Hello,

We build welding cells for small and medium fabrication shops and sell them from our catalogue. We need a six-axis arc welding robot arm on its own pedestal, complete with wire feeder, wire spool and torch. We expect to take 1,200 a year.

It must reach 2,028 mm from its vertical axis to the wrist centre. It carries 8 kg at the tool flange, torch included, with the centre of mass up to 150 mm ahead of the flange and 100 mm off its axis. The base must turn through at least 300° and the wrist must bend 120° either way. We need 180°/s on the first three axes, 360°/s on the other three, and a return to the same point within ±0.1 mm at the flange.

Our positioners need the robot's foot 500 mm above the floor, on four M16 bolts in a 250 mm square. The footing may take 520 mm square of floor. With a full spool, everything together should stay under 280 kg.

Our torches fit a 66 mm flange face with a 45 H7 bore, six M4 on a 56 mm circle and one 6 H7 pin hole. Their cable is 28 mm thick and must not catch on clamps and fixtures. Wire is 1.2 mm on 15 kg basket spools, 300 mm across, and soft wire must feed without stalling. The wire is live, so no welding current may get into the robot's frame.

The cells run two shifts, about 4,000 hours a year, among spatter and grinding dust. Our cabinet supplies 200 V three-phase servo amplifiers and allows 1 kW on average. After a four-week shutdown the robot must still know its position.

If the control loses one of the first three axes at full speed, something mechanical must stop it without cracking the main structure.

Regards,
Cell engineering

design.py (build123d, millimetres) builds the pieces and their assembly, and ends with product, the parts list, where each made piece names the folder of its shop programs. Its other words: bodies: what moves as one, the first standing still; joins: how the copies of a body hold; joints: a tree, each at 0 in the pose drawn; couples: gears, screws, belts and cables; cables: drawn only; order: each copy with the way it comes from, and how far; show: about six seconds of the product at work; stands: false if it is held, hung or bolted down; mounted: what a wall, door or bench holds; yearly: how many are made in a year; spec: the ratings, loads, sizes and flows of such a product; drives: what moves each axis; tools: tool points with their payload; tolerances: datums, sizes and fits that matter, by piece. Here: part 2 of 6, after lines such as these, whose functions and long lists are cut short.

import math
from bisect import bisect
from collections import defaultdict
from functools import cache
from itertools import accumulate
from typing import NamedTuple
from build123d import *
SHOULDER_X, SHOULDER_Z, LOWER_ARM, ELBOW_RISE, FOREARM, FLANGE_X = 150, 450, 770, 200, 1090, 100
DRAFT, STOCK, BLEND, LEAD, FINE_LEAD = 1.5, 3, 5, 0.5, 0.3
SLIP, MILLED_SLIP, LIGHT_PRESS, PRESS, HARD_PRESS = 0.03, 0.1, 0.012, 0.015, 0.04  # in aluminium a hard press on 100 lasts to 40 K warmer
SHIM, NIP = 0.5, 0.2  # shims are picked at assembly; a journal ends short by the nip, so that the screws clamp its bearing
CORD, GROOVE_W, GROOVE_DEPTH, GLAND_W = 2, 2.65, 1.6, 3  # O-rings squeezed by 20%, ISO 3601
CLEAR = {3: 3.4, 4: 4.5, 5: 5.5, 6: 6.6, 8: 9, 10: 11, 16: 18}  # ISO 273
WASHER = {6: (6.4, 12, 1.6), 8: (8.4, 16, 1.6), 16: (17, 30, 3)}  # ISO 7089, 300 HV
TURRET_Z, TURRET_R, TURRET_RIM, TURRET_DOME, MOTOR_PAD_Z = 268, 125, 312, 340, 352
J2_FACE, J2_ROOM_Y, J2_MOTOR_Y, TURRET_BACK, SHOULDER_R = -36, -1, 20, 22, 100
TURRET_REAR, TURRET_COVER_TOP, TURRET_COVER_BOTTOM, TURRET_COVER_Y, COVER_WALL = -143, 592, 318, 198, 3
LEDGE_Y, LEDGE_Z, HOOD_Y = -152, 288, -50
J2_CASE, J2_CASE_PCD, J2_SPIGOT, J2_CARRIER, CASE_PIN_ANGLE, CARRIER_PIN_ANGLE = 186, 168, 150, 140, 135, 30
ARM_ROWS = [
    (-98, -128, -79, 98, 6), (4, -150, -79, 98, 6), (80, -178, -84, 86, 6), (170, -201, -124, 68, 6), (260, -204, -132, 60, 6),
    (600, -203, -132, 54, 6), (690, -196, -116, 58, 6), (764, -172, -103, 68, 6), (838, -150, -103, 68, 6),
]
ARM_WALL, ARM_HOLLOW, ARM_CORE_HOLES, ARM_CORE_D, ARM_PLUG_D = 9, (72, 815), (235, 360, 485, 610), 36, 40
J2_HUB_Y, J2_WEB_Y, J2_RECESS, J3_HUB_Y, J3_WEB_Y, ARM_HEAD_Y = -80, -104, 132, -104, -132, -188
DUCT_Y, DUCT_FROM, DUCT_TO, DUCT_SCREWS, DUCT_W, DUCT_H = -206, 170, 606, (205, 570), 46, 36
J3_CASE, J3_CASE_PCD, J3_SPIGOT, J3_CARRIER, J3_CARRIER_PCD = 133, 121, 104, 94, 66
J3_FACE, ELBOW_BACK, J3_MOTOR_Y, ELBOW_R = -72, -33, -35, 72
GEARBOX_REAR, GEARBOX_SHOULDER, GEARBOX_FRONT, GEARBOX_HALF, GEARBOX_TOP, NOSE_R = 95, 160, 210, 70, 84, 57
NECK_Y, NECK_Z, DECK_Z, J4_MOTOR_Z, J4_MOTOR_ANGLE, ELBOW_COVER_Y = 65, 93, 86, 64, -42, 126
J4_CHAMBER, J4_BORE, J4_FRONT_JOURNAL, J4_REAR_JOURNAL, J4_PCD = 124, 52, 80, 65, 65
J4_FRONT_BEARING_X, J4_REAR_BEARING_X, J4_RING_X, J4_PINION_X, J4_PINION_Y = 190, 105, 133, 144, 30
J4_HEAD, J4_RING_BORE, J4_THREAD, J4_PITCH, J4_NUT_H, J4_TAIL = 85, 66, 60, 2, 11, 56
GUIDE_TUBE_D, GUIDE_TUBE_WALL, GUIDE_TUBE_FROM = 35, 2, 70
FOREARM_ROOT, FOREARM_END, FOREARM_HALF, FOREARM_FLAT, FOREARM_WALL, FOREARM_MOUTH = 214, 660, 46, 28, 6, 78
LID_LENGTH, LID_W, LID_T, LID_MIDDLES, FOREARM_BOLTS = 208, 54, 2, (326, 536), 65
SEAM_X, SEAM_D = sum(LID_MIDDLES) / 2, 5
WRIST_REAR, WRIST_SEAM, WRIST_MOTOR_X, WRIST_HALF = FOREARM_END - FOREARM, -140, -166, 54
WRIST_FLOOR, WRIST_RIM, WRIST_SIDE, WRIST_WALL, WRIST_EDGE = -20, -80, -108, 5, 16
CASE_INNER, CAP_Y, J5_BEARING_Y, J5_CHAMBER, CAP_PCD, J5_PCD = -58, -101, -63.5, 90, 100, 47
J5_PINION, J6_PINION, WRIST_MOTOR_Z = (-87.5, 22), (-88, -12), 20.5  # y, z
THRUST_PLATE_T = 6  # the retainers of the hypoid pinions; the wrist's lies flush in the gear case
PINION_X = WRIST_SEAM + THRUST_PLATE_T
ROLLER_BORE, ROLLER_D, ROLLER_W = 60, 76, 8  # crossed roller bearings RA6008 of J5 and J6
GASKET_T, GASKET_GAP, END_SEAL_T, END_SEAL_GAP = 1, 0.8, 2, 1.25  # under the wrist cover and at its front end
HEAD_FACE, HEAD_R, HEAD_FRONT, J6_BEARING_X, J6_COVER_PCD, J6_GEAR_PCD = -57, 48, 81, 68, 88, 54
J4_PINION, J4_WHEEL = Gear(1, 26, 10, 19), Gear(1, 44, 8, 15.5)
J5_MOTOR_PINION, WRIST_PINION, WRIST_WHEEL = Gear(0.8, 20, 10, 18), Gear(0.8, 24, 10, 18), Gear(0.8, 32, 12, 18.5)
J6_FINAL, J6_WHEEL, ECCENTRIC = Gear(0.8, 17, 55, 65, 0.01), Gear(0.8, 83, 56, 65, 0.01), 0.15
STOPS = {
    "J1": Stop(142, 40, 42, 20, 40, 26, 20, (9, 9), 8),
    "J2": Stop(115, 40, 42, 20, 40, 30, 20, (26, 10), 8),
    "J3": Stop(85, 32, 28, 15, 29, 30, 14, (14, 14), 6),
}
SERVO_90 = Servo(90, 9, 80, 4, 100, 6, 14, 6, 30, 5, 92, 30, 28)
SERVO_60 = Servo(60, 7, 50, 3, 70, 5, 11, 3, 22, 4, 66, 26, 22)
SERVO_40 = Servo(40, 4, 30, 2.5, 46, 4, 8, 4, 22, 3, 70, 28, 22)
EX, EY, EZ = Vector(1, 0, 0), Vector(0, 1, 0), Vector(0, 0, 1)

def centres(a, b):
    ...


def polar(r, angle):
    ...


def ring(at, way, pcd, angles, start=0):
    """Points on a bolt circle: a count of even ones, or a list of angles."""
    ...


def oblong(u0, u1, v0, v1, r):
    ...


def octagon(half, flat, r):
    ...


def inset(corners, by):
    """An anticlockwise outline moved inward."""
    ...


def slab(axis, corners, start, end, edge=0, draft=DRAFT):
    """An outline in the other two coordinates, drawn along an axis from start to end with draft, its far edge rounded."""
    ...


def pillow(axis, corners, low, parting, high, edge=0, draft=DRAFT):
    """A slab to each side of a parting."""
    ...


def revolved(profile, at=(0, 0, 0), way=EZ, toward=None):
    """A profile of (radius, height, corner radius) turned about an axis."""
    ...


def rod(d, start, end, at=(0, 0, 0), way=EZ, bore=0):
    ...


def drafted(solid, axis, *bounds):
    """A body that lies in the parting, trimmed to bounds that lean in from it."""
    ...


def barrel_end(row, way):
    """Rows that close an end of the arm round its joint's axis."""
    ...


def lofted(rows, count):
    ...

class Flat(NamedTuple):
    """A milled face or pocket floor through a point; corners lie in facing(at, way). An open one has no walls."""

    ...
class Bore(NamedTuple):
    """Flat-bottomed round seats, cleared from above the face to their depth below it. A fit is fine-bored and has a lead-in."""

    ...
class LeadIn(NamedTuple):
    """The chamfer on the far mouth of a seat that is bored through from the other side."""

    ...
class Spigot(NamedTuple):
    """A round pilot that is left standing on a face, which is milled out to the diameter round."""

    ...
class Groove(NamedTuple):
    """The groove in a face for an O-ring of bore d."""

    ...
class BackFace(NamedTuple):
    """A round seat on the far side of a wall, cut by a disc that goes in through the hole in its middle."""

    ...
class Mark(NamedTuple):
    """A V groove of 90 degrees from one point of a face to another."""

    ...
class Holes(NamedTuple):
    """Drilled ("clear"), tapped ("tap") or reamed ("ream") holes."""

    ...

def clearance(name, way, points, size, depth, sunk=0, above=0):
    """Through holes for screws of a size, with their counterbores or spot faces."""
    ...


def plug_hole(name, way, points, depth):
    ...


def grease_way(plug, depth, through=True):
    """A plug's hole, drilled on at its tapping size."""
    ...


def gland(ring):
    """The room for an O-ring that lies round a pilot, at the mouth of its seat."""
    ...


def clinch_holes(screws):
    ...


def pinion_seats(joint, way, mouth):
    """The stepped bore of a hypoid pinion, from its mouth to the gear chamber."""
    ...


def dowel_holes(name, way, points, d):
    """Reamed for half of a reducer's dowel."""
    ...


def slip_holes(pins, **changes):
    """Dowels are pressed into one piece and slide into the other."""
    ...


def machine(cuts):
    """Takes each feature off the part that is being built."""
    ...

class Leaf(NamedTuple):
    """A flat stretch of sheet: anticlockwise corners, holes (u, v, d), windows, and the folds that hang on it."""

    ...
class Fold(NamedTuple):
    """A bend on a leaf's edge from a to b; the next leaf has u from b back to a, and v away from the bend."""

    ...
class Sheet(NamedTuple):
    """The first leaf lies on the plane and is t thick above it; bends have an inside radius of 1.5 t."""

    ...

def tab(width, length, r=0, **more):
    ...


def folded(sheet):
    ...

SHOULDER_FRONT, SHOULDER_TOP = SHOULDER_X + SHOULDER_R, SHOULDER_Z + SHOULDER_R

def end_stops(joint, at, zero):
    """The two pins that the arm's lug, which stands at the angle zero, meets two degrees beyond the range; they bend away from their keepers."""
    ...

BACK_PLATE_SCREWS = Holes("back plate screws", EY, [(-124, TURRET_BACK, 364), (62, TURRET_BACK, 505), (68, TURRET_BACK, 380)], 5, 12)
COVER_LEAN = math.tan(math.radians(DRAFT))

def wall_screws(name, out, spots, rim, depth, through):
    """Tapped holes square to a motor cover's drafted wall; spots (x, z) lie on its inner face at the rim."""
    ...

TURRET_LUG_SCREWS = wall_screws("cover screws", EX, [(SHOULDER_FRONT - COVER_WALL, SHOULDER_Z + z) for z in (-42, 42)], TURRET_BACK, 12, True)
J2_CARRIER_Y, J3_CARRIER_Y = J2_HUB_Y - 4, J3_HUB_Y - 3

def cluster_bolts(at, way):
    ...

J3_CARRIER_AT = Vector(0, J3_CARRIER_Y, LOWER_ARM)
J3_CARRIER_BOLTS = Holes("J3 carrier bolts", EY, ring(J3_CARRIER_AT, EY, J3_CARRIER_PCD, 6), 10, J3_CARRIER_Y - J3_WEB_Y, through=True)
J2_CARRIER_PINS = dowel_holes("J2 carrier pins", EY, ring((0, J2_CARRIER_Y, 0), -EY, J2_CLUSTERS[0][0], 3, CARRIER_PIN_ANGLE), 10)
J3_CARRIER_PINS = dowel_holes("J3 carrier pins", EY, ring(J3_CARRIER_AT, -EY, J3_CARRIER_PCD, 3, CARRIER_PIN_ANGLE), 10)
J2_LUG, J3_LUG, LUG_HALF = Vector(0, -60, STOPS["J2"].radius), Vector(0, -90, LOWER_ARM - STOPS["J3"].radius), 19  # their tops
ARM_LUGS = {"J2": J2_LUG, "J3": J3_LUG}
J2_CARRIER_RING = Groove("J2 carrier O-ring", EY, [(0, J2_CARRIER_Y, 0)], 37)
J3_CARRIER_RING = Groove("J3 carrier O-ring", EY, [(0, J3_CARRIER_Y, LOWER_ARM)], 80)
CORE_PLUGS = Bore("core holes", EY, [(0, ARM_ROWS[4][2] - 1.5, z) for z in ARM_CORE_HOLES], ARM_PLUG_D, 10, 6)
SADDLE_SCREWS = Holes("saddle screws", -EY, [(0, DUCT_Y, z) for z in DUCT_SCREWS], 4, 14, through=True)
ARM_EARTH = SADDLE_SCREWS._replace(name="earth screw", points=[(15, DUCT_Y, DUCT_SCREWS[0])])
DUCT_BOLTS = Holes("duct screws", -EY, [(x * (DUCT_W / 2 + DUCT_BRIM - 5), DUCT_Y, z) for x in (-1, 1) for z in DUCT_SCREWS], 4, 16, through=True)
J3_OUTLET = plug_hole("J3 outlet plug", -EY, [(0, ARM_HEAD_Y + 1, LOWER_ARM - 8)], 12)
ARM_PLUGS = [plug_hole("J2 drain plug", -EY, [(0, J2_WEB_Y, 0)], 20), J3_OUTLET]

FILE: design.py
ARM_CUTS = [
    Bore("J2 hub face", EY, [(0, J2_HUB_Y, 0)], J2_CASE + 14, 0, 30),
    Bore("J2 carrier seat", EY, [(0, J2_HUB_Y, 0)], J2_CARRIER, J2_HUB_Y - J2_CARRIER_Y, fit=True),
    *clearance("J2 carrier bolts", EY, cluster_bolts((0, J2_CARRIER_Y, 0), -EY), 8, J2_CARRIER_Y - J2_WEB_Y + 3),
    Bore("J3 hub face", EY, [(0, J3_HUB_Y, LOWER_ARM)], J3_CASE + 7, 0, 18),
    Bore("J3 carrier seat", EY, [(0, J3_HUB_Y, LOWER_ARM)], J3_CARRIER, J3_HUB_Y - J3_CARRIER_Y, fit=True),
    Bore("grease recess", EY, [J3_CARRIER_AT], 48, 3),
    J3_CARRIER_BOLTS,
    J2_CARRIER_RING,
    J3_CARRIER_RING,
    J2_CARRIER_PINS,
    J3_CARRIER_PINS,
    *(Flat(joint + " lug", EY, top, oblong(-30, 30, -24, 24, 0)) for joint, top in ARM_LUGS.items()),
    *(Mark(joint + " zero mark", EY, top - EZ * LUG_HALF, top + EZ * LUG_HALF) for joint, top in ARM_LUGS.items()),
    CORE_PLUGS,
    Bore("J2 bolt face", -EY, [(0, J2_WEB_Y, 0)], J2_RECESS - 10, 0, 6),
    *(Flat("duct pad", -EY, (0, DUCT_Y, z), oblong(-46, 46, -14, 14, 0)) for z in DUCT_SCREWS),
    DUCT_BOLTS,
    SADDLE_SCREWS,
    ARM_EARTH,
    Bore("plug seat", -EY, J3_OUTLET.points, 18, 0, 8),
    *ARM_PLUGS,
    grease_way(J3_OUTLET, J3_CARRIER_Y - ARM_HEAD_Y - 3),
]


@cache
def lower_arm_skin():
    def sloped(rows, a, b):
        return [(z, a[1] + (b[1] - a[1]) * (z - a[0]) / (b[0] - a[0]), *rest) for z, _, *rest in rows]

    rows = sloped(barrel_end(ARM_ROWS[0], 1), *ARM_ROWS[:2]) + ARM_ROWS[1:-1] + sloped(barrel_end(ARM_ROWS[-1], -1), *ARM_ROWS[-2:])
    head = [(ARM_HEAD_Y - 14, LOWER_ARM - 58, 12), (-140, LOWER_ARM - 84, 12), (-128, LOWER_ARM + 48, 12), (ARM_HEAD_Y + 12, LOWER_ARM + 48, 16)]
    with BuildPart() as part:
        add(lofted(rows, 56))
        for d, y, z in ((J2_CASE - 6, J2_HUB_Y, 0), (J3_CASE - 9, J3_HUB_Y, LOWER_ARM)):
            add(drafted(rod(d, y - 20, y + 8, (0, 0, z), EY), "x", y - 40, y + 4.5, z - d, z + d))
        add(pillow("x", head, -47, 0, 47, 9))
        fillet(part.edges(Select.NEW), BLEND)
        for joint, (_, y, z) in ARM_LUGS.items():
            (low, high), inward = STOPS[joint].lug, math.copysign(1, z - LOWER_ARM / 2)
            span = sorted((z - inward * LUG_HALF, z + inward * (LUG_HALF + 8)))  # it grows out of the hub
            add(pillow("x", oblong(y - 52, y + 2.5, *span, 4), -low, 0, high, 2))
        for z in DUCT_SCREWS:
            add(pillow("x", oblong(DUCT_Y - STOCK, DUCT_Y + 12, z - 11, z + 11, 4), -43, 0, 43, 2))
    return part.part


@cache
def lower_arm_room():
    rows = [(z, y0 + ARM_WALL, y1 - ARM_WALL, half - ARM_WALL, n - 1) for z, y0, y1, half, n in ARM_ROWS[2:-1]]
    rows[0] = (ARM_HOLLOW[0] + 12, rows[0][1], J2_WEB_Y - 10, rows[0][3] - 3, 4)
    rows[-2:] = [(rows[-2][0], rows[-2][1], J3_WEB_Y - 10, *rows[-2][3:]), (rows[-1][0], rows[-1][1], J3_WEB_Y + 2, rows[-1][3] - 2, 5)]
    rows.append((ARM_HOLLOW[1], -148, J3_WEB_Y + 2, 36, 4))
    recess = [(0, 0), (J2_RECESS / 2, 0, 5), (J2_RECESS / 2 + 8, 90), (0, 90)]
    with BuildPart() as part:
        add(lofted(rows, 30))
        add([rod(ARM_CORE_D, 0, 60, (0, -160, z), EY) for z in ARM_CORE_HOLES])
        add(revolved([(0, 0), (42, 0, 3), (42, 20, 3), (0, 20)], (0, J3_WEB_Y + 3, LOWER_ARM), -EY, EZ))
        add(revolved(recess, (0, J2_WEB_Y - 2, 0), -EY, -EZ))
        add(rod(22, 0, J3_HUB_Y - ARM_HEAD_Y, *J3_OUTLET.points, EY), mode=Mode.SUBTRACT)
    return part.part


def make_lower_arm():
    with BuildPart() as part:
        add(lower_arm_skin())
        add(lower_arm_room(), mode=Mode.SUBTRACT)
        machine(ARM_CUTS)
    return part.part


# ---------------------------------------------------------------- Elbow

J4_REAR, J4_FRONT = Vector(GEARBOX_REAR, 0, ELBOW_RISE), Vector(GEARBOX_FRONT, 0, ELBOW_RISE)
J4_SHAFT = Vector(J4_PINION_X, J4_PINION_Y, NECK_Z)
J4_MOTOR = Vector(J4_PINION_X, J4_PINION_Y, J4_MOTOR_Z) + Vector(*polar(centres(J4_PINION, J4_WHEEL), J4_MOTOR_ANGLE))
J3_MOTOR = Vector(0, J3_MOTOR_Y, 0)
GEARBOX_SIDE = [(46, -76, 10), (GEARBOX_HALF, -36, 10), (GEARBOX_HALF, 34, 10), (38, GEARBOX_TOP, 10)]
GEARBOX_SECTION = [(0, -77.2, 0), *GEARBOX_SIDE, (0, GEARBOX_TOP + 1, 0), *((-y, z, r) for y, z, r in GEARBOX_SIDE[::-1])]
GEARBOX_PLAN = [(y, ELBOW_RISE + z, r) for y, z, r in GEARBOX_SECTION]
REAR_COVER_BOLTS = Holes("rear cover bolts", -EX, [J4_REAR + (0, s * y, z) for s in (-1, 1) for y, z in ((32, 74), (63, 32), (40, -66))], 5, 12)
J3_MOTOR_BOLTS = Holes("J3 motor bolts", EY, ring(J3_MOTOR, EY, SERVO_90.pcd, 4, 45), 6, 13)
J3_CASE_BOLTS = ring(J3_MOTOR, EY, J3_CASE_PCD, 12)
J3_CASE_PINS = dowel_holes("J3 case pins", -EY, ring((0, J3_FACE, 0), -EY, J3_CASE_PCD, 2, CASE_PIN_ANGLE), 6)
J3_CASE_GRIP, REAR_SPIGOT_H = 20, 23
REAR_COVER_PINS = Holes("rear cover pins", -EX, [J4_REAR + (0, y, z) for y, z in ((-20, 73), (25, -66))], 5, 8, "ream")
J3_STOPS = end_stops("J3", (0, J3_FACE, 0), 270)
J3_MOTOR_RING = Groove("J3 motor O-ring", EY, [J3_MOTOR], SERVO_90.pilot)
REAR_COVER_RING = Groove("rear cover O-ring", -EX, [J4_REAR], J4_CHAMBER)
J4_MOUNT_BOLTS = Holes("motor mount bolts", -EZ, [(x, y, NECK_Z) for x, y in ((118, -20), (114, 14), (194, 51))], 6, 15)
J4_MOUNT_PINS = Holes("motor mount pins", -EZ, [(132, -18, NECK_Z), (183, 52, NECK_Z)], 4, 7, "ream")
J4_EARS, J4_EAR_R = (30, 150, 270), 29  # the retainer's screws stand round the spur gear
J4_RETAINER_SCREWS = Holes("retainer screws", -EZ, ring(J4_SHAFT, EZ, 2 * J4_EAR_R, J4_EARS), 6, 16)
J4_RETAINER_PLAN = [
    (*tuple(J4_SHAFT + polar(reach, ear + aside))[:2], r) for ear in J4_EARS for reach, aside, r in ((36, -9, 6), (36, 9, 6), (26, 60, 20))
]
DECK_BOLTS = Holes("feeder bracket bolts", EZ, [(x, y, DECK_Z) for x in (0, 46) for y in (-14, 30)], 8, 12, through=True)
JUNCTION_AT = Vector(174, -50, 110)
JUNCTION_SCREWS = Holes("junction screws", -EY, [JUNCTION_AT + (x, 0, 0) for x in (-12, 12)], 5, 12)
GEARBOX_SIDE_HOLES = Holes("equipment holes", -EY, [(108, -GEARBOX_HALF, ELBOW_RISE + z) for z in (-22, 22)], 4, 6)
ELBOW_PLUGS = [
    plug_hole("J4 oil plug", EY, [(138, GEARBOX_HALF - 1, ELBOW_RISE)], 8),
    plug_hole("J4 filler plug", EZ, [(138, 0, ELBOW_RISE + GEARBOX_TOP - 3)], 20),
    plug_hole("J3 vent plug", -EX, [(5 - ELBOW_R, -47, 15)], 31),  # both pass between two case bolts
    plug_hole("J3 inlet plug", -EZ, [(-15, -47, 5 - ELBOW_R)], 31),
]
ELBOW_CUTS = [
    Flat("J3 face", -EY, (0, J3_FACE, 0), oblong(-80, 115, -80, 105, 0)),
    Bore("J3 spigot seat", -EY, [(0, J3_FACE, 0)], J3_SPIGOT, 16, fit=True),
    Bore("J3 motor pilot", -EY, [(0, J3_FACE + 16, 0)], SERVO_90.pilot, ELBOW_BACK - J3_FACE - 15, fit=True),
    J3_CASE_PINS,
    *J3_STOPS,
    JUNCTION_SCREWS,
    GEARBOX_SIDE_HOLES,
    *clearance("J3 case bolts", -EY, ring((0, J3_FACE, 0), EY, J3_CASE_PCD, 12), 6, J3_CASE_GRIP + 2),
    Bore("J3 motor face", EY, [J3_MOTOR], 136, 0, 3),
    gland(J3_MOTOR_RING),
    LeadIn("J3 motor pilot", EY, [J3_MOTOR - EY * GROOVE_DEPTH], SERVO_90.pilot),
    Bore("J3 case bolt seats", EY, J3_CASE_BOLTS, WASHER[6][1] + 1, J3_MOTOR_Y - J3_FACE - J3_CASE_GRIP),
    J3_MOTOR_BOLTS,
    Flat("rear face", -EX, J4_REAR, oblong(-95, 95, -110, 77.5, 11), 8, False),
    gland(REAR_COVER_RING),
    Bore("gear chamber", -EX, [J4_REAR + EX * GROOVE_DEPTH], J4_CHAMBER, REAR_SPIGOT_H, fit=True),
    REAR_COVER_BOLTS,
    REAR_COVER_PINS,
    Flat("nose", EX, J4_FRONT, oblong(-62, NECK_Y + 4, -114, 62, 0)),
    Bore("front bearing", EX, [J4_FRONT], 100 - HARD_PRESS, GEARBOX_FRONT - J4_FRONT_BEARING_X + SHIM, fit=True),
    Bore("bearing relief", EX, [(J4_FRONT_BEARING_X, 0, ELBOW_RISE)], 93, 3),
    Mark("J4 zero mark", EX, J4_FRONT - EY * 49, J4_FRONT - EY * (NOSE_R + 1)),
    Flat("neck", -EZ, (0, 0, NECK_Z), oblong(103, 235, -80, -ELBOW_BACK - 1, 11), 8, False),
    *pinion_seats("J4", -EZ, J4_SHAFT),
    J4_MOUNT_BOLTS,
    J4_MOUNT_PINS,
    J4_RETAINER_SCREWS,
    Flat("feeder deck", EZ, (0, 0, DECK_Z), oblong(-45, 66, ELBOW_BACK + 1, 70, 11), 8, False),
    DECK_BOLTS,
    *(Bore("plug seat", plug.way, plug.points, 18, 0, 6) for plug in ELBOW_PLUGS),
    *ELBOW_PLUGS,
]
ELBOW_WEB = [(-64, 20, 10), (50, -52, 10), (150, 85, 30), (150, 175, 8), (97, 175, 8), (97, 121, 4), (60, 121, 40), (-22, 86, 30)]


@cache
def elbow_skin():
    nose = [
        (0, GEARBOX_REAR - 6), (100, GEARBOX_REAR - 6), (100, GEARBOX_SHOULDER - 8), (NOSE_R, 192, 6),
        (NOSE_R, GEARBOX_FRONT + 6), (0, GEARBOX_FRONT + 6)
    ]
    with BuildPart() as part:
        add(slab("x", GEARBOX_PLAN, GEARBOX_REAR - 8, GEARBOX_FRONT + 8, draft=0))
        add(drafted(revolved(nose, (0, 0, ELBOW_RISE), EX, -EZ), "y", GEARBOX_REAR - 4, GEARBOX_FRONT + 4.5, 80, 320), mode=Mode.INTERSECT)
        add(pillow("y", oblong(GEARBOX_REAR + 3, GEARBOX_FRONT + 3.5, NECK_Z - STOCK, 158, 10), JUNCTION_AT.Y, 0, NECK_Y, 5))  # neck
        add(slab("y", ELBOW_WEB, ELBOW_BACK, -62, 4))
        add(revolved(
            [(0, 0), (ELBOW_R, 0), (ELBOW_R - 2, ELBOW_BACK - J3_FACE + STOCK, 3), (0, ELBOW_BACK - J3_FACE + STOCK)], (0, ELBOW_BACK, 0), -EY
        ))
        fillet(part.edges(Select.NEW), BLEND)
        for pin in J3_STOPS[0].points:
            add(revolved([(0, J3_FACE - ELBOW_BACK), (26, J3_FACE - ELBOW_BACK), (24.5, 2, 2), (0, 2)], pin, -EY))
            fillet(part.edges(Select.NEW), BLEND / 2)
        for keeper in J3_STOPS[1].points:
            add(revolved([(0, J3_FACE - ELBOW_BACK), (11.5, J3_FACE - ELBOW_BACK), (10, 1.5, 1), (0, 1.5)], keeper, -EY))
        add(pillow("y", oblong(-16, GEARBOX_REAR + 7, DECK_Z - 12, DECK_Z + STOCK, 5), -50, 0, 46, 2))  # feeder deck
        add(pillow("y", [(64, DECK_Z - 6, 4), (101, DECK_Z - 6, 4), (101, 121, 4), (84, 121, 4)], -44, 0, 40, 2))
    return part.part


@cache
def elbow_room():
    r = J4_CHAMBER / 2
    chamber = [
        (0, -8), (r - STOCK, -8), (r - STOCK, REAR_SPIGOT_H), (r + 1, REAR_SPIGOT_H), (r + 1, 60, 5), (46, 66, 3),
        (43, 84), (43, GEARBOX_FRONT - GEARBOX_REAR + 8), (0, GEARBOX_FRONT - GEARBOX_REAR + 8),
    ]
    return revolved(chamber, J4_REAR, EX, EZ)


@cache
def elbow_pockets():
    return [revolved([(0, -28), (34, -28, 3), (36, -13, 2), (48, -13, 2), (49, 6), (0, 6)], (0, J3_FACE, 0), -EY)]


def make_elbow_housing():
    with BuildPart() as part:
        add(elbow_skin())
        add([elbow_room(), *elbow_pockets()], mode=Mode.SUBTRACT)
        machine(ELBOW_CUTS)
    return part.part


REAR_COVER_T = 10
REAR_COVER_BACK = J4_REAR - EX * REAR_COVER_T
LEAD_GUIDE_PCD, REAR_SEAL = 110, (J4_TAIL, 100, 8)
NUT_ROOM_D, NUT_ROOM_DEPTH = 96, 19  # takes a KM12 socket, 90 across, over the whole nut
LEAD_GUIDE_SCREWS = Holes("lead guide screws", -EX, ring(REAR_COVER_BACK, EX, LEAD_GUIDE_PCD, 4, 45), 4, 11)
REAR_COVER_CUTS = [
    Spigot("spigot", EX, J4_REAR, J4_CHAMBER - MILLED_SLIP, REAR_SPIGOT_H, 196),
    Bore("spindle way", EX, [J4_REAR + EX * REAR_SPIGOT_H], 79, 4),
    Flat("back", -EX, REAR_COVER_BACK, oblong(-76, 76, -90, 84, 0)),
    Bore("rear seal", -EX, [REAR_COVER_BACK], *REAR_SEAL[1:], fit=True),
    Bore("nut room", -EX, [REAR_COVER_BACK], NUT_ROOM_D, NUT_ROOM_DEPTH),
    Bore(
        "rear bearing", -EX, [REAR_COVER_BACK + EX * NUT_ROOM_DEPTH], 85 - HARD_PRESS,
        J4_REAR_BEARING_X + 10 - REAR_COVER_BACK.X - NUT_ROOM_DEPTH, fit=True
    ),
    slip_holes(REAR_COVER_PINS, way=EX, depth=REAR_COVER_T, through=True),
    LEAD_GUIDE_SCREWS,
    *clearance("cover bolts", -EX, REAR_COVER_BOLTS.moved(REAR_COVER_T), 5, REAR_COVER_T, 4),
]


@cache
def j4_rear_cover_skin():
    with BuildPart() as part:
        add(slab("x", [corner for corner in GEARBOX_PLAN if corner[2]], REAR_COVER_BACK.X - 2, GEARBOX_REAR + 2))
        add(revolved([(0, 0), (J4_CHAMBER / 2 + 3, 0), (J4_CHAMBER / 2 + 2, REAR_SPIGOT_H + 2), (0, REAR_SPIGOT_H + 2)], J4_REAR, EX))
        fillet(part.edges(Select.NEW), BLEND)
        add(revolved([(0, -14), (35, -14), (37.5, REAR_SPIGOT_H + 4), (0, REAR_SPIGOT_H + 4)], J4_REAR, EX), mode=Mode.SUBTRACT)
    return part.part


def make_j4_rear_cover():
    with BuildPart() as part:
        add(j4_rear_cover_skin())
        machine(REAR_COVER_CUTS)
    return part.part


J4_MOTOR_BOLTS = Holes("J4 motor bolts", -EZ, ring(J4_MOTOR, EZ, SERVO_60.pcd, (45, 225, 315)), 5, 11)
J4_SHORT_BOLT = Holes("J4 motor bolt under the wheel", -EZ, ring(J4_MOTOR, EZ, SERVO_60.pcd, [135]), 5, 6, through=True)
J4_MOTOR_RING = Groove("J4 motor O-ring", -EZ, [J4_MOTOR], SERVO_60.pilot)
J4_MOUNT_PLAN = oblong(104, 203, -30, NECK_Y - 2, 8)
J4_MOUNT_CUTS = [
    Flat("top", EZ, (0, 0, NECK_Z), oblong(100, 210, -36, NECK_Y + 4, 0)),
    Bore("wheel room", EZ, [J4_SHAFT], 50, 23),
    Flat("retainer room", EZ, (0, 0, NECK_Z - 13), inset(J4_RETAINER_PLAN, -1), 13, False),
    slip_holes(J4_MOUNT_PINS, way=EZ),
    Flat("motor face", -EZ, (0, 0, J4_MOTOR_Z), oblong(100, 210, -NECK_Y - 4, 36, 0)),
    gland(J4_MOTOR_RING),
    Bore("motor pilot", -EZ, [J4_MOTOR + EZ * GROOVE_DEPTH], SERVO_60.pilot, 4 - GROOVE_DEPTH, fit=True),
    Bore("pinion room", -EZ, [J4_MOTOR + EZ * 4], 32, NECK_Z - J4_MOTOR_Z - 3),
    *clearance("mount bolts", -EZ, J4_MOUNT_BOLTS.moved(NECK_Z - J4_MOTOR_Z), 6, NECK_Z - J4_MOTOR_Z, 9),
    J4_MOTOR_BOLTS,
    J4_SHORT_BOLT,
]


@cache
def j4_motor_mount_skin():
    with BuildPart() as part:
        add(slab("z", J4_MOUNT_PLAN, J4_MOTOR_Z - 2, NECK_Z + 2))
        add(revolved([(0, -20), (20, -20, 4), (22, 4), (0, 4)], J4_SHAFT), mode=Mode.SUBTRACT)
    return part.part


def make_j4_motor_mount():
    with BuildPart() as part:
        add(j4_motor_mount_skin())
        machine(J4_MOUNT_CUTS)
    return part.part


# ---------------------------------------------------------------- Forearm

LID_Y = 1 - FOREARM_HALF
LID_HOLES = [(x * (LID_LENGTH / 2 - 18), z * 20) for x in (-1, 1) for z in (-1, 1)]
LID_SCREWS = Holes("lid screws", -EY, [(middle + x, LID_Y, z) for middle in LID_MIDDLES for x, z in LID_HOLES], 4, 7, through=True)
# Two screws go from the wrist into the forearm, and two from the forearm's ear into the wrist: all four heads lie in the open
EAR_Y, EAR_T = -74, 12
EAR_X = FOREARM_END - EAR_T
WRIST_BOLTS = Holes("wrist bolts", EX, [(FOREARM_END, FOREARM_BOLTS / 2, z * FOREARM_BOLTS / 2) for z in (-1, 1)], 6, 15)
EAR_BOLTS = [(-63, z) for z in (-18, 18)]
WRIST_PIN = Holes("wrist pin", EX, [(FOREARM_END, 18, 39)], 3, 6, "ream")
ROOT_BOLTS = ring((FOREARM_ROOT, 0, 0), EX, J4_PCD, 8, 22.5)
ROOT_PIN = Holes("root pin", -EX, ring((FOREARM_ROOT, 0, 0), EX, J4_PCD, [90]), 4, 7, "ream")
ROOT_T, MOUTH_T = 12, 24
FOREARM_CUTS = [
    Flat("lid face", -EY, (0, LID_Y, 0), oblong(FOREARM_ROOT - 10, EAR_X - 60, -34, 34, 0)),
    Flat("back of the ear", -EY, (0, LID_Y, 0), oblong(EAR_X - 72, EAR_X, -60, 60, 11), LID_Y - EAR_Y + 1, False),
    LID_SCREWS,
    Mark("J4 zero mark", -EY, (FOREARM_ROOT - 4, LID_Y, 0), (FOREARM_ROOT + 7, LID_Y, 0)),
    Flat("root", -EX, (FOREARM_ROOT - 3, 0, 0), oblong(-56, 56, -56, 56, 0)),
    Bore("spindle seat", -EX, [(FOREARM_ROOT - 3, 0, 0)], J4_HEAD, 3, fit=True),
    Bore("liner way", -EX, [(FOREARM_ROOT, 0, 0)], J4_BORE + 1, ROOT_T + 3),
    BackFace("root bolt seat", -EX, (FOREARM_ROOT + ROOT_T, 0, 0), FOREARM_MOUTH, J4_BORE + 1),
    *clearance("root bolts", -EX, ROOT_BOLTS, 6, ROOT_T),
    slip_holes(ROOT_PIN),
    Flat("end", EX, (FOREARM_END, 0, 0), oblong(EAR_Y - 4, 52, -52, 52, 0)),
    Bore("wrist seat", EX, [(FOREARM_END, 0, 0)], FOREARM_MOUTH, MOUTH_T + 1, fit=True),  # a straight driver passes it to the root bolts
    WRIST_BOLTS,
    *clearance("ear bolts", EX, [(FOREARM_END, y, z) for y, z in EAR_BOLTS], 6, EAR_T),
    WRIST_PIN,
]
LID_WINDOWS = [oblong(middle - 72, middle + 72, -16, 16, 12) for middle in LID_MIDDLES]


@cache
def forearm_skin():
    h, f = FOREARM_HALF, FOREARM_FLAT
    section = [
        (f, -h, 6), (h, -f, 6), (h + 1, 0, 0), (h, f, 6), (f, h, 6), (-f, h, 6), (-h - 1, f - 1, 0), (-h - 2, 0, 0),
        (-h - 1, 1 - f, 0), (-f, -h, 6)
    ]
    ear = [(-20, -h, 0), (-20, h, 0), (EAR_Y + 1.2, h, 22), (EAR_Y, 0, 0), (EAR_Y + 1.2, -h, 22)]
    with BuildPart() as part:
        add(slab("x", ear, EAR_X - 10, FOREARM_END + 10, draft=0))
        add(pillow("z", oblong(EAR_X - STOCK, FOREARM_END + 20, -90, 0, 4), -60, 0, 60), mode=Mode.INTERSECT)
        add(slab("x", section, FOREARM_ROOT - 12, FOREARM_END + 10, draft=0))
        add(pillow("z", oblong(FOREARM_ROOT - 6, FOREARM_END + STOCK, -90, 70, 4), -60, 0, 60), mode=Mode.INTERSECT)
        for s in (-1, 1):  # the gap between the lids runs on over the bevels and the sides
            add(rod(SEAM_D, -20, 20, (SEAM_X, -(h + f) / 2 - 1, s * ((h + f) / 2 + 1)), (0, 1, s)), mode=Mode.SUBTRACT)
            add(rod(SEAM_D, -h, h, (SEAM_X, 0, s * (h + 1.4)), EY), mode=Mode.SUBTRACT)
    return part.part

@cache
def forearm_room():
    with BuildPart() as part:
        add(slab("x", inset(octagon(FOREARM_HALF, FOREARM_FLAT, 10), FOREARM_WALL), FOREARM_ROOT + ROOT_T + 2, FOREARM_END - MOUTH_T, 3, 0))
        add(rod(J4_BORE - 3, FOREARM_ROOT - 10, FOREARM_ROOT + 20, way=EX))
        add(rod(FOREARM_MOUTH - 4, FOREARM_END - 30, FOREARM_END + 6, way=EX))
        add([slab("y", window, -30, -FOREARM_HALF - 6, draft=0) for window in LID_WINDOWS])
    return part.part


def make_forearm():
    with BuildPart() as part:
        add(forearm_skin())
        add(forearm_room(), mode=Mode.SUBTRACT)
        machine(FOREARM_CUTS)
    return part.part


# ---------------------------------------------------------------- Wrist housing and its cover


def wrist_motor_place(gear, shaft, z):
    reach = centres(gear, WRIST_WHEEL)
    return Vector(WRIST_MOTOR_X, shaft[0] + math.sqrt(reach**2 - (z - shaft[1]) ** 2), z)


WRIST_MOTORS = [wrist_motor_place(J5_MOTOR_PINION, J5_PINION, WRIST_MOTOR_Z), wrist_motor_place(WRIST_PINION, J6_PINION, -WRIST_MOTOR_Z)]
WRIST_SHAFTS = {"J5": Vector(PINION_X, *J5_PINION), "J6": Vector(PINION_X, *J6_PINION)}
BULKHEAD_T, WRIST_FLANGE_T, GEAR_POCKET = WRIST_SEAM - WRIST_MOTOR_X, 12, 19
WRIST_MOTOR_BOLTS = [ring(motor, EX, SERVO_40.pcd, 2, start) for motor, start in zip(WRIST_MOTORS, (45, 135))]
CASE_BOLTS = Holes("gear case bolts", -EX, [(WRIST_SEAM, y, s * z) for y, z in ((-95, 43), (-34, 31)) for s in (-1, 1)], 5, 11)
CASE_PINS = Holes("gear case pins", -EX, [(WRIST_SEAM, -61, z) for z in (-45, 45)], 4, 7, "ream")
# Each pinion's bearing lies between screws of the retainer
PINION_RETAINER_SCREWS = Holes("retainer screws", -EX, [(PINION_X, y, z) for y, z in ((-76, 39), (-99, 5), (-76, 5), (-88, -28))], 4, 12)
# A straight driver reaches the screws that lie low in the motor bay through the rear wall; the forearm's ear then shuts these holes
DRIVER_WAYS = [(WRIST_REAR, p.Y, p.Z) for p in (*CASE_BOLTS.moved(0), *WRIST_MOTOR_BOLTS[0], *WRIST_MOTOR_BOLTS[1]) if p.Y > WRIST_RIM]
EAR_THREADS = Holes("ear bolts", -EX, [(WRIST_REAR, y, z) for y, z in EAR_BOLTS], 6, WRIST_FLANGE_T, through=True)
WRIST_STATIONS, COVER_MARGIN = (-385, -322, -259, -196), 6.5
WRIST_BOSSES = [(x, WRIST_RIM, z * (WRIST_HALF - COVER_MARGIN)) for x in WRIST_STATIONS for z in (-1, 1)]
WRIST_COVER_SCREWS = Holes("cover screws", -EY, [*WRIST_BOSSES, *((WRIST_REAR + COVER_MARGIN, WRIST_RIM, z) for z in (-28, 28))], 4, 11)
WRIST_SIDE_HOLES = Holes("equipment holes", -EZ, [(x, -60, -WRIST_HALF) for x in WRIST_STATIONS[:3]], 5, 5)
GUARD_LENGTH, GUARD_W, GUARD_BRIM, GUARD_STATIONS = 215, 70, 14, (25, 195)
GUARD_REAR = WRIST_REAR + WRIST_FLANGE_T + 8
GUARD_SCREWS = Holes(
    "guard screws", EY, [(GUARD_REAR + x, WRIST_FLOOR, z * (GUARD_W / 2 + GUARD_BRIM - 5)) for x in GUARD_STATIONS for z in (-1, 1)], 4, 8
)
LEAD_Y, LEAD_LANES, LEAD_SLOT = -31.5, (9, 3, -3, -9), oblong(-5, 5, -14, 14, 4.8)  # the leads' way from the forearm into the motor bay
WRIST_PLAN = oblong(WRIST_REAR - 6, WRIST_SEAM + 4, -WRIST_HALF, WRIST_HALF, 6)
WRIST_BAY = oblong(WRIST_REAR + WRIST_FLANGE_T + 2, WRIST_MOTOR_X - STOCK - 0.2, WRIST_WALL - WRIST_HALF, WRIST_HALF - WRIST_WALL, 8)
WRIST_CUTS = [
    Flat("cover stop", -EY, (0, WRIST_RIM, 0), oblong(WRIST_MOTOR_X - 24, WRIST_MOTOR_X, -68, 68, 11), 32, False),
    Flat("rim", -EY, (0, WRIST_RIM, 0), oblong(WRIST_REAR - 14, WRIST_MOTOR_X - 8, -62, 62, 11), 4, False),
    Flat("motor face", -EY, (0, WRIST_FLOOR - 8, 0), oblong(WRIST_MOTOR_X - 16, WRIST_MOTOR_X, -48, 48, 7.2), 54, False),
    Flat("bolt face", -EY, (0, WRIST_FLOOR - 6, 0), oblong(WRIST_REAR + WRIST_FLANGE_T, WRIST_REAR + WRIST_FLANGE_T + 16, -46, 46, 7.2), 56, False),
    WRIST_COVER_SCREWS,
    Flat("outer bolt face", EY, (0, 24, 0), oblong(WRIST_REAR + WRIST_FLANGE_T, WRIST_REAR + WRIST_FLANGE_T + 24, -62, 62, 11), 26, False),
    GUARD_SCREWS,
    Spigot("forearm spigot", -EX, (WRIST_REAR, 0, 0), FOREARM_MOUTH - SLIP, 3, 204),
    Bore("guide tube seat", -EX, [(WRIST_REAR - 3, 0, 0)], GUIDE_TUBE_D + MILLED_SLIP, WRIST_FLANGE_T + 8, fit=True),
    Flat("lead slot", -EX, (WRIST_REAR + WRIST_FLANGE_T + 1, LEAD_Y, 0), LEAD_SLOT, WRIST_FLANGE_T + 4, False),
    *clearance("wrist bolts", -EX, [p - EX * FOREARM for p in WRIST_BOLTS.moved(0)], 6, WRIST_FLANGE_T),
    EAR_THREADS,
    Holes("driver ways", -EX, DRIVER_WAYS, 12, WRIST_FLANGE_T + 2, "clear", True),
    slip_holes(WRIST_PIN, way=-EX, points=[p - EX * FOREARM for p in WRIST_PIN.moved(0)]),
    Flat("front", EX, (WRIST_SEAM, 0, 0), oblong(WRIST_SIDE - 4, WRIST_FLOOR + 4, -58, 58, 0)),
    Bore("retainer screw rooms", EX, PINION_RETAINER_SCREWS.moved(THRUST_PLATE_T), 9, 5),
    Flat("spur gear room", EX, (WRIST_SEAM - GEAR_POCKET, 0, 0), oblong(-103, -66, -30, 37.5, 14), GEAR_POCKET, False),
    Bore("pinion rooms", EX, [motor + EX * BULKHEAD_T for motor in WRIST_MOTORS], 34, GEAR_POCKET),
    Bore("motor pilots", EX, [motor + EX * (BULKHEAD_T - GEAR_POCKET) for motor in WRIST_MOTORS], SERVO_40.pilot, 8, fit=True),
    Holes("outer motor bolts", EX, [p + EX * BULKHEAD_T for pair in WRIST_MOTOR_BOLTS for p in pair if abs(p.Z) > 20], 4, BULKHEAD_T, through=True),
    Holes("inner motor bolts", EX, [p + EX * 7 for pair in WRIST_MOTOR_BOLTS for p in pair if abs(p.Z) < 20], 4, 7, through=True),
    *clearance("gear case bolts", EX, CASE_BOLTS.points, 5, BULKHEAD_T),
    slip_holes(CASE_PINS, way=EX),
]


@cache
def wrist_side():
    """The crown that the cover, the bulkhead and the gear case share."""
    plan = [
        (WRIST_REAR, -WRIST_HALF, 26), (WRIST_HALF, -WRIST_HALF, WRIST_HALF - 0.5), (WRIST_HALF, WRIST_HALF, WRIST_HALF - 0.5),
        (WRIST_REAR, WRIST_HALF, 26)
    ]
    return slab("y", plan, WRIST_RIM, WRIST_SIDE, WRIST_EDGE)


@cache
def wrist_housing_skin():
    h, f = FOREARM_HALF, FOREARM_FLAT
    flange = [(-30, -h - 1.5, 0), (f, -h, 6), (h, -f, 6), (h, f, 6), (f, h, 6), (-30, h + 1.5, 0)]
    with BuildPart() as part:
        add(slab("y", WRIST_PLAN, WRIST_RIM, WRIST_FLOOR, 3, 1.1))
        add(slab("y", WRIST_PLAN, WRIST_RIM, WRIST_RIM - 2))
        add(wrist_side() & slab("y", oblong(WRIST_MOTOR_X - STOCK, WRIST_SEAM + 4, -70, 70, 4), WRIST_RIM, WRIST_SIDE - 2))
        across = slab("y", oblong(WRIST_REAR - 6, WRIST_REAR + WRIST_FLANGE_T + 4, -70, 70, 4), WRIST_RIM, h + 2, 0, 1.1)
        add(slab("x", flange, WRIST_REAR - 10, WRIST_REAR + 20, draft=0) & across)
    return part.part


@cache
def wrist_housing_room():
    with BuildPart() as part:
        add(slab("y", WRIST_BAY, WRIST_RIM - 3, WRIST_FLOOR - WRIST_WALL, 3, 1.1))
        for x, y, z in WRIST_BOSSES:
            add(slab("y", oblong(x - 7, x + 7, *sorted((z * 0.88, z * 1.2)), 4.5), WRIST_FLOOR - 3.5, WRIST_RIM - 4, 0, 1.1), mode=Mode.SUBTRACT)
        for x, y, z in GUARD_SCREWS.points:
            add(slab("y", oblong(x - 8, x + 8, *sorted((z * 0.9, z * 1.15)), 4), WRIST_FLOOR - 4, WRIST_FLOOR - 14, 2), mode=Mode.SUBTRACT)
    return part.part


def make_wrist_housing():
    with BuildPart() as part:
        add(wrist_housing_skin())
        add(wrist_housing_room(), mode=Mode.SUBTRACT)
        machine([*WRIST_CUTS, WRIST_SIDE_HOLES])
    return part.part


WRIST_COVER_GRIP = 11
WRIST_COVER_CUTS = [
    Flat("rim", EY, (0, WRIST_RIM - GASKET_GAP, 0), oblong(WRIST_REAR - 8, WRIST_MOTOR_X + 8, -62, 62, 0)),
    Flat("front", EX, (WRIST_MOTOR_X - END_SEAL_GAP, 0, 0), oblong(WRIST_SIDE - 4, WRIST_RIM + 4, -58, 58, 0)),
    *clearance("cover screws", -EY, WRIST_COVER_SCREWS.moved(WRIST_COVER_GRIP), 4, WRIST_COVER_GRIP, above=18),
]
WRIST_COVER_PLAN = oblong(WRIST_REAR, 0, -WRIST_HALF, WRIST_HALF, 26)
WRIST_RAMP = [(WRIST_REAR - 1, WRIST_RIM - 10), (WRIST_REAR - 1, WRIST_SIDE - 1), (WRIST_REAR + 60, WRIST_SIDE - 1)]


@cache
def wrist_cover_skin():
    with BuildPart() as part:
        add(slab("y", WRIST_COVER_PLAN, WRIST_RIM + 2, WRIST_SIDE, WRIST_EDGE))
        add(slab("z", WRIST_RAMP, -60, 60, draft=0), mode=Mode.SUBTRACT)
        add(slab("y", oblong(WRIST_REAR - 9, WRIST_MOTOR_X + 2, -70, 70, 4), WRIST_RIM + 2, WRIST_SIDE - 2), mode=Mode.INTERSECT)
    return part.part


@cache
def wrist_cover_room():
    with BuildPart() as part:
        add(slab("y", inset(WRIST_COVER_PLAN, 4), WRIST_RIM + 3, WRIST_SIDE + 4, WRIST_EDGE - 4))
        add(slab("z", [(x, y + 4.5) for x, y in WRIST_RAMP], -60, 60, draft=0), mode=Mode.SUBTRACT)
        for x, y, z in WRIST_COVER_SCREWS.points:
            span = sorted(math.copysign(reach, z) for reach in (abs(z) - 6, WRIST_HALF + 8))
            add(slab("y", oblong(x - 8, x + 8, *span, 5), WRIST_SIDE, WRIST_RIM + 4), mode=Mode.SUBTRACT)
    return part.part


def make_wrist_cover():
    with BuildPart() as part:
        add(wrist_cover_skin())
        add(wrist_cover_room(), mode=Mode.SUBTRACT)
        machine(WRIST_COVER_CUTS)
    return part.part


def horseshoe(back, mouth, half, r, width):
    """A U-shaped outline that is open toward +u."""
    side = [(back, -half, r), (mouth, -half, 0), (mouth, width - half, 0), (back + width, width - half, r - width)]
    return side + [(u, -v, corner) for u, v, corner in side[::-1]]


GASKET_SHEET = Sheet(
    Plane.XZ.offset(-WRIST_RIM),
    GASKET_T,
    Leaf(horseshoe(WRIST_REAR, WRIST_MOTOR_X, WRIST_HALF, 26, 12), [(x, z, CLEAR[4]) for x, _, z in WRIST_COVER_SCREWS.points]),
)
END_SEAL_SHEET = Sheet(
    Plane.YZ.offset(WRIST_MOTOR_X - END_SEAL_T), END_SEAL_T, Leaf(horseshoe(WRIST_SIDE, WRIST_RIM - GASKET_T, WRIST_HALF - 0.5, WRIST_EDGE, 5))
)


def make_wrist_cover_gasket():
    with BuildPart() as part:
        add(folded(GASKET_SHEET))
    return part.part


def make_wrist_cover_end_seal():
    with BuildPart() as part:
        add(folded(END_SEAL_SHEET))
    return part.part


# ---------------------------------------------------------------- Wrist gear case and head

CAP_SCREWS = Holes("cap screws", -EY, ring((0, CAP_Y, 0), -EY, CAP_PCD, 8), 4, 9)
J5_FLOOR_Y = J5_BEARING_Y - ROLLER_W - SHIM
J5_RETAINER_SCREWS = Holes("retainer screws", -EY, ring((0, J5_FLOOR_Y, 0), -EY, 82, 8), 3, 8)
PINION_RETAINER_PLAN = [(y, z, 6) for y, z in ((-103.5, -33), (-71, -33), (-71, 44), (-79, 44), (-103.5, 31.5))]
RETAINER_POCKET = [(y, -z, r) for y, z, r in inset(PINION_RETAINER_PLAN, -1)[::-1]]
J5_MARK_Z = 12
CASE_CUTS = [
    Bore("cap face", -EY, [(0, CAP_Y, 0)], 2 * WRIST_HALF + 6, 0, 9),
    Bore("gear chamber", -EY, [(0, CAP_Y, 0)], J5_CHAMBER, J5_FLOOR_Y - CAP_Y, fit=True),
    Bore("J5 bearing", -EY, [(0, J5_FLOOR_Y, 0)], ROLLER_D - PRESS, ROLLER_W + 2 * SHIM, fit=True),
    CAP_SCREWS,
    J5_RETAINER_SCREWS,
    Bore("inner face", EY, [(0, CASE_INNER, 0)], 186, 0, 4),  # all that the head sweeps over
    Bore("J5 seal", EY, [(0, CASE_INNER, 0)], 72, 4, fit=True),
    Bore("hub way", EY, [(0, CASE_INNER - 4, 0)], 70, 2),
    Mark("J5 zero mark", EY, (-50, CASE_INNER, J5_MARK_Z), (-68, CASE_INNER, J5_MARK_Z)),
    Flat("rear", -EX, (WRIST_SEAM, 0, 0), oblong(WRIST_SIDE - 4, WRIST_FLOOR + 4, -58, 58, 0)),
    Flat("retainer pocket", -EX, (PINION_X, 0, 0), RETAINER_POCKET, THRUST_PLATE_T, False),
    *(seat for joint, mouth in WRIST_SHAFTS.items() for seat in pinion_seats(joint, -EX, mouth)),
    CASE_BOLTS,
    CASE_PINS,
    PINION_RETAINER_SCREWS,
]


@cache
def wrist_gear_case_skin():
    r, inner = WRIST_HALF, CASE_INNER + STOCK
    plan = [(WRIST_SEAM - 20, -r, 6), (r, -r, r - 0.5), (r, r, r - 0.5), (WRIST_SEAM - 20, r, 6)]
    relief = [(WRIST_SEAM + 9, WRIST_FLOOR + 1, 0), (-101, inner, 8), (r + 9, inner, 0), (r + 9, WRIST_FLOOR + 1, 0)]
    with BuildPart() as part:
        add(slab("y", plan, WRIST_RIM, WRIST_FLOOR, 3, 1.1))
        add(slab("z", relief, -60, 60, draft=0), mode=Mode.SUBTRACT)
        add(wrist_side())
        add(pillow("y", oblong(WRIST_SEAM - 4, 80, -70, 70, 4), WRIST_SIDE - 2, WRIST_RIM, 0), mode=Mode.INTERSECT)
        add(revolved([(0, inner), (r + 1, inner, 2), (r + 2, WRIST_RIM), (r + 1, CAP_Y - 2), (0, CAP_Y - 2)], way=EY, toward=-EX))
        add(revolved([(0, WRIST_SIDE - 1), (42, WRIST_SIDE - 1), (40, WRIST_RIM - 1, 4), (0, WRIST_RIM - 1)], way=EY), mode=Mode.SUBTRACT)
        add(slab("y", oblong(-112, -62, -42, 42, 12), WRIST_FLOOR, CASE_INNER - 12, 5, 3), mode=Mode.SUBTRACT)
    return part.part


def make_wrist_gear_case():
    with BuildPart() as part:
        add(wrist_gear_case_skin())
        machine(CASE_CUTS)
    return part.part


J6_SHAFT_Y = -centres(J6_FINAL, J6_WHEEL)
J5_BOLT_ANGLES, J5_PIN_ANGLES, J5_PILOT = (56, 82, 124, 236, 262, 304), (103, 283), 30
HEAD_BOLTS = Holes("J5 hub bolts", -EY, ring((0, HEAD_FACE, 0), -EY, J5_PCD, J5_BOLT_ANGLES), 5, 12)
HEAD_PINS = Holes("J5 hub pins", -EY, ring((0, HEAD_FACE, 0), -EY, J5_PCD, J5_PIN_ANGLES), 5, 9, "ream")
J6_COVER_SCREWS = Holes("J6 cover screws", EX, ring((HEAD_FRONT, 0, 0), EX, J6_COVER_PCD, 8, 22.5), 3, 8)
J6_COVER_RING = Groove("J6 cover O-ring", EX, [(HEAD_FRONT, 0, 0)], ROLLER_D)
HUB_RINGS = [Groove("hub O-ring", -EY, [(0, HEAD_FACE, 0)], d) for d in (34, 55)]  # inside and outside the bolts, whose holes hold oil
HEAD_REAR, SPINE_Y, SPINE_HALF = -52, -22, 19
SLEEVE_D, SLEEVE_NOSE, SLEEVE_FROM, SLEEVE_STEP, SLEEVE_TO, SLEEVE_FLAT, SLEEVE_SCREW_X = 28, 18, 18, 40, 52, 10, 32
SLEEVE_SCREWS = Holes("sleeve set screws", EY, [(SLEEVE_SCREW_X, SPINE_Y, z) for z in (-6, 6)], 4, 7, through=True)
HEAD_CUTS = [
    Flat("hub face", -EY, (0, HEAD_FACE, 0), oblong(-60, 90, -60, 60, 0)),
    Bore("hub pilot", -EY, [(0, HEAD_FACE, 0)], J5_PILOT, 2.5, fit=True),
    Bore("mitre room", -EY, [(0, HEAD_FACE + 2.5, 0)], 28.5, 12),
    HEAD_BOLTS,
    HEAD_PINS,
    *HUB_RINGS,
    Flat("front", EX, (HEAD_FRONT, 0, 0), oblong(-64, 52, -52, 52, 0)),
    gland(J6_COVER_RING),
    Bore("J6 bearing", EX, [(HEAD_FRONT - GROOVE_DEPTH, 0, 0)], ROLLER_D - PRESS, HEAD_FRONT - GROOVE_DEPTH - J6_BEARING_X + SHIM, fit=True),
    Bore("J6 gear room", EX, [(J6_BEARING_X, 0, 0)], 71, 14),
    Bore("rear seal", EX, [(J6_BEARING_X - 14, 0, 0)], 58, 4, fit=True),
    Bore("torch way", EX, [(J6_BEARING_X - 18, 0, 0)], 52, 7),
    J6_COVER_SCREWS,
    Flat("cap face", -EX, (HEAD_REAR, J6_SHAFT_Y, 0), oblong(-24, 22, -22, 22, 0)),
    Bore("sleeve seat", -EX, [(HEAD_REAR, J6_SHAFT_Y, ECCENTRIC)], SLEEVE_D, SLEEVE_STEP - HEAD_REAR, fit=True),
    Bore("nose seat", -EX, [(SLEEVE_STEP, J6_SHAFT_Y, ECCENTRIC)], SLEEVE_NOSE, SLEEVE_TO - SLEEVE_STEP + 0.5, fit=True),
    Bore("pinion room", -EX, [(SLEEVE_TO, J6_SHAFT_Y, ECCENTRIC)], SLEEVE_NOSE - 0.5, 14),
    Mark("J5 zero mark", -EX, (HEAD_REAR, HEAD_FACE - 1, J5_MARK_Z), (HEAD_REAR, HEAD_FACE + 6, J5_MARK_Z)),
    SLEEVE_SCREWS,
]


@cache
def wrist_head_skin():
    hub = [(0, HEAD_FACE - 4), (WRIST_HALF, HEAD_FACE - 2), (WRIST_HALF, HEAD_FACE + 11, 3), (24, -30, 6), (0, -28)]
    housing = [(0, 43), (25, 43), (HEAD_R, 53, 4), (HEAD_R, HEAD_FRONT + 6), (0, HEAD_FRONT + 6)]
    with BuildPart() as part:
        add(revolved(hub, way=EY))
        add(drafted(revolved(housing, way=EX, toward=-EY), "z", 44, HEAD_FRONT + 4, -70, 70))
        add(pillow("z", oblong(HEAD_REAR - 4, HEAD_FRONT + 3, HEAD_FACE - 5, SPINE_Y, 5), -SPINE_HALF, 0, SPINE_HALF, 3))
        add(pillow("z", [(20, HEAD_FACE - 3.5, 4), (HEAD_FRONT + 2.5, HEAD_FACE - 3.5, 4), (HEAD_FRONT + 2.5, -27, 4), (48, -27, 6)], -31, 0, 31, 2))
    return part.part


@cache
def wrist_head_room():
    return revolved([(0, 43.5), (23, 43.5), (23, 57), (32, 57, 2), (32, HEAD_FRONT + 8), (0, HEAD_FRONT + 8)], way=EX)


def make_wrist_head():
    with BuildPart() as part:
        add(wrist_head_skin())
        add(wrist_head_room(), mode=Mode.SUBTRACT)
        machine(HEAD_CUTS)
    return part.part


# ---------------------------------------------------------------- Motor covers and the plates that carry them

PLATE_T = 2
TAB_SETBACK = COVER_WALL + 2.5 * PLATE_T * (COVER_LEAN + math.hypot(1, COVER_LEAN))
TURRET_COVER_PLAN = [
    (TURRET_REAR, TURRET_COVER_BOTTOM, 32), (195, TURRET_COVER_BOTTOM, 32), (SHOULDER_FRONT, 385, 32), (SHOULDER_FRONT, SHOULDER_TOP, 45),
    (115, SHOULDER_TOP, 50), (45, TURRET_COVER_TOP, 70), (TURRET_REAR, TURRET_COVER_TOP, 78),
]
COVER_SEAM_Y, COVER_STEP = 104, 2  # the seam that runs round the cover
TURRET_CUPS = [(inset(TURRET_COVER_PLAN, COVER_STEP), TURRET_COVER_Y, 22), (TURRET_COVER_PLAN, COVER_SEAM_Y, 4)]
# The notches' edges lean 3 degrees or more, for the mould's halves to shut on
TURRET_NOTCH = [
    (-113, TURRET_BACK - 1), (103, TURRET_BACK - 1), (88, 60, 40), (58, 90, 10), (53, 177, 4), (-104, 177, 4)
], TURRET_COVER_BOTTOM - 8, MOTOR_PAD_Z + 4
BACK_TABS = [
    wall_screws("rear cover screw", -EX, [(TURRET_REAR + COVER_WALL, 450)], TURRET_BACK, PLATE_T, True),
    wall_screws("top cover screw", EZ, [(-25, TURRET_COVER_TOP - COVER_WALL)], TURRET_BACK, PLATE_T, True),
]
ELBOW_COVER_FRONT = 208
ELBOW_CUPS = [
    ([(-ELBOW_R, -ELBOW_R, ELBOW_R - 1), (100, -ELBOW_R, 24), (100, ELBOW_R, 24), (-ELBOW_R, ELBOW_R, ELBOW_R - 1)], ELBOW_COVER_Y, 12),
    (oblong(40, ELBOW_COVER_FRONT, -ELBOW_R, J4_MOTOR_Z - 3, 14), 54, 9),
]
ELBOW_NOTCH = [(133, ELBOW_BACK - 1), (204.9, ELBOW_BACK - 1), (201, 40, 2), (137, 40, 2)], 45, 70
ELBOW_BLEND = 2  # in the corner between the two cups
SHIELD_TABS = [
    wall_screws("front cover screws", EX, [(ELBOW_COVER_FRONT - COVER_WALL, z) for z in (-38, 24)], ELBOW_BACK, PLATE_T, True),
    wall_screws("bottom cover screw", -EZ, [(82, COVER_WALL - ELBOW_R)], ELBOW_BACK, PLATE_T, True),
]


def cover_body(cups, rim, wall=0, blend=0):
    """A motor cover's outside, or with a wall the room in it."""
    with BuildPart() as part:
        for plan, end, edge in cups:
            add(slab("y", inset(plan, wall), rim, end - wall, edge - wall))
        if blend:
            fillet(part.edges(Select.NEW), blend + wall)
    return part.part


def cover_holes(tabs):
    return [Holes(holes.name, holes.way, holes.moved(COVER_WALL), CLEAR[4] + 0.5, COVER_WALL, "clear", True) for holes in tabs]


TURRET_COVER_CUTS, ELBOW_COVER_CUTS = cover_holes([*BACK_TABS, TURRET_LUG_SCREWS]), cover_holes(SHIELD_TABS)


def make_turret_cover():
    with BuildPart() as part:
        add(cover_body(TURRET_CUPS, TURRET_BACK))
        add(cover_body(TURRET_CUPS, TURRET_BACK, COVER_WALL), mode=Mode.SUBTRACT)
        add(slab("z", *TURRET_NOTCH, draft=0), mode=Mode.SUBTRACT)
        machine(TURRET_COVER_CUTS)
    return part.part


def make_elbow_cover():
    with BuildPart() as part:
        add(cover_body(ELBOW_CUPS, ELBOW_BACK, 0, ELBOW_BLEND))
        add(cover_body(ELBOW_CUPS, ELBOW_BACK, COVER_WALL, ELBOW_BLEND), mode=Mode.SUBTRACT)
        add(slab("z", *ELBOW_NOTCH, draft=0), mode=Mode.SUBTRACT)
        machine(ELBOW_COVER_CUTS)
    return part.part


def cover_tab(a, b):
    return Fold(a, b, -90 - DRAFT, tab(math.dist(a, b), 16, 4))


HOOD_REAR, HOOD_FRONT, HOOD_BOTTOM, HOOD_LIP, HOOD_TOP, HOOD_T = -92, 19, MOTOR_PAD_Z + 7, 430, 508, 2
HOOD_DEPTH, HOOD_SIDE, HOOD_ROOF = TURRET_BACK - HOOD_Y - 5 * HOOD_T, HOOD_TOP - HOOD_BOTTOM - 24, HOOD_FRONT - HOOD_REAR - 8
HOOD_VENTS = [oblong(-32, 9, z - 1.5, z + 1.5, 1.4) for z in (460, 475, 490)]
HOOD_SCREWS = Holes(
    "hood screws", -EY,
    [(HOOD_REAR - 17, TURRET_BACK, HOOD_BOTTOM + 20 + u) for u in (20, 105)]
    + [(HOOD_REAR + 4 + u, TURRET_BACK, HOOD_TOP + 17) for u in (18, HOOD_ROOF - 18)],
    4, PLATE_T, through=True,
)
CLIP_AT = Vector(-20, HOOD_Y - 28, 410)
CLIP_SCREW = Holes("harness clip screw", -EY, [(CLIP_AT.X, HOOD_Y, CLIP_AT.Z + 33)], 4, HOOD_T, through=True)
BACK_WINDOW, BACK_WINDOWS = oblong(-13, 13, -18, 18, 8), [(-79, 486), (15, 486)]
BACK_REAR, BACK_TOP = TURRET_REAR + TAB_SETBACK, TURRET_COVER_TOP - TAB_SETBACK
BACK_SHEET = Sheet(
    Plane.XZ.offset(-TURRET_BACK - PLATE_T),
    PLATE_T,
    Leaf(
        [
            (TURRET_REAR + 4, 358, 3), (78, 358, 3), (78, 567, 3), (44, TURRET_COVER_TOP - 4, 66), (-2, TURRET_COVER_TOP - 4),
            (-2, BACK_TOP - 2), (-5, BACK_TOP - 2),
            (-5, BACK_TOP), (-45, BACK_TOP), (-45, BACK_TOP - 2), (-48, BACK_TOP - 2), (-48, TURRET_COVER_TOP - 4),
            (TURRET_REAR + 4, TURRET_COVER_TOP - 4, 74),
            (TURRET_REAR + 4, 473), (BACK_REAR + 2, 473), (BACK_REAR + 2, 470), (BACK_REAR, 470), (BACK_REAR, 430),
            (BACK_REAR + 2, 430), (BACK_REAR + 2, 427),
            (TURRET_REAR + 4, 427),
        ],
        [(x, z, CLEAR[5]) for x, _, z in BACK_PLATE_SCREWS.points],
        [[(x + u, z + v, r) for u, v, r in BACK_WINDOW] for x, z in BACK_WINDOWS],
        [cover_tab((-5, BACK_TOP), (-45, BACK_TOP)), cover_tab((BACK_REAR, 470), (BACK_REAR, 430))],
    ),
)
BACK_PLATE_CUTS = [clinch_holes(screws) for screws in (*BACK_TABS, HOOD_SCREWS)]


def make_back_plate():
    with BuildPart() as part:
        add(folded(BACK_SHEET))
        machine(BACK_PLATE_CUTS)
    return part.part
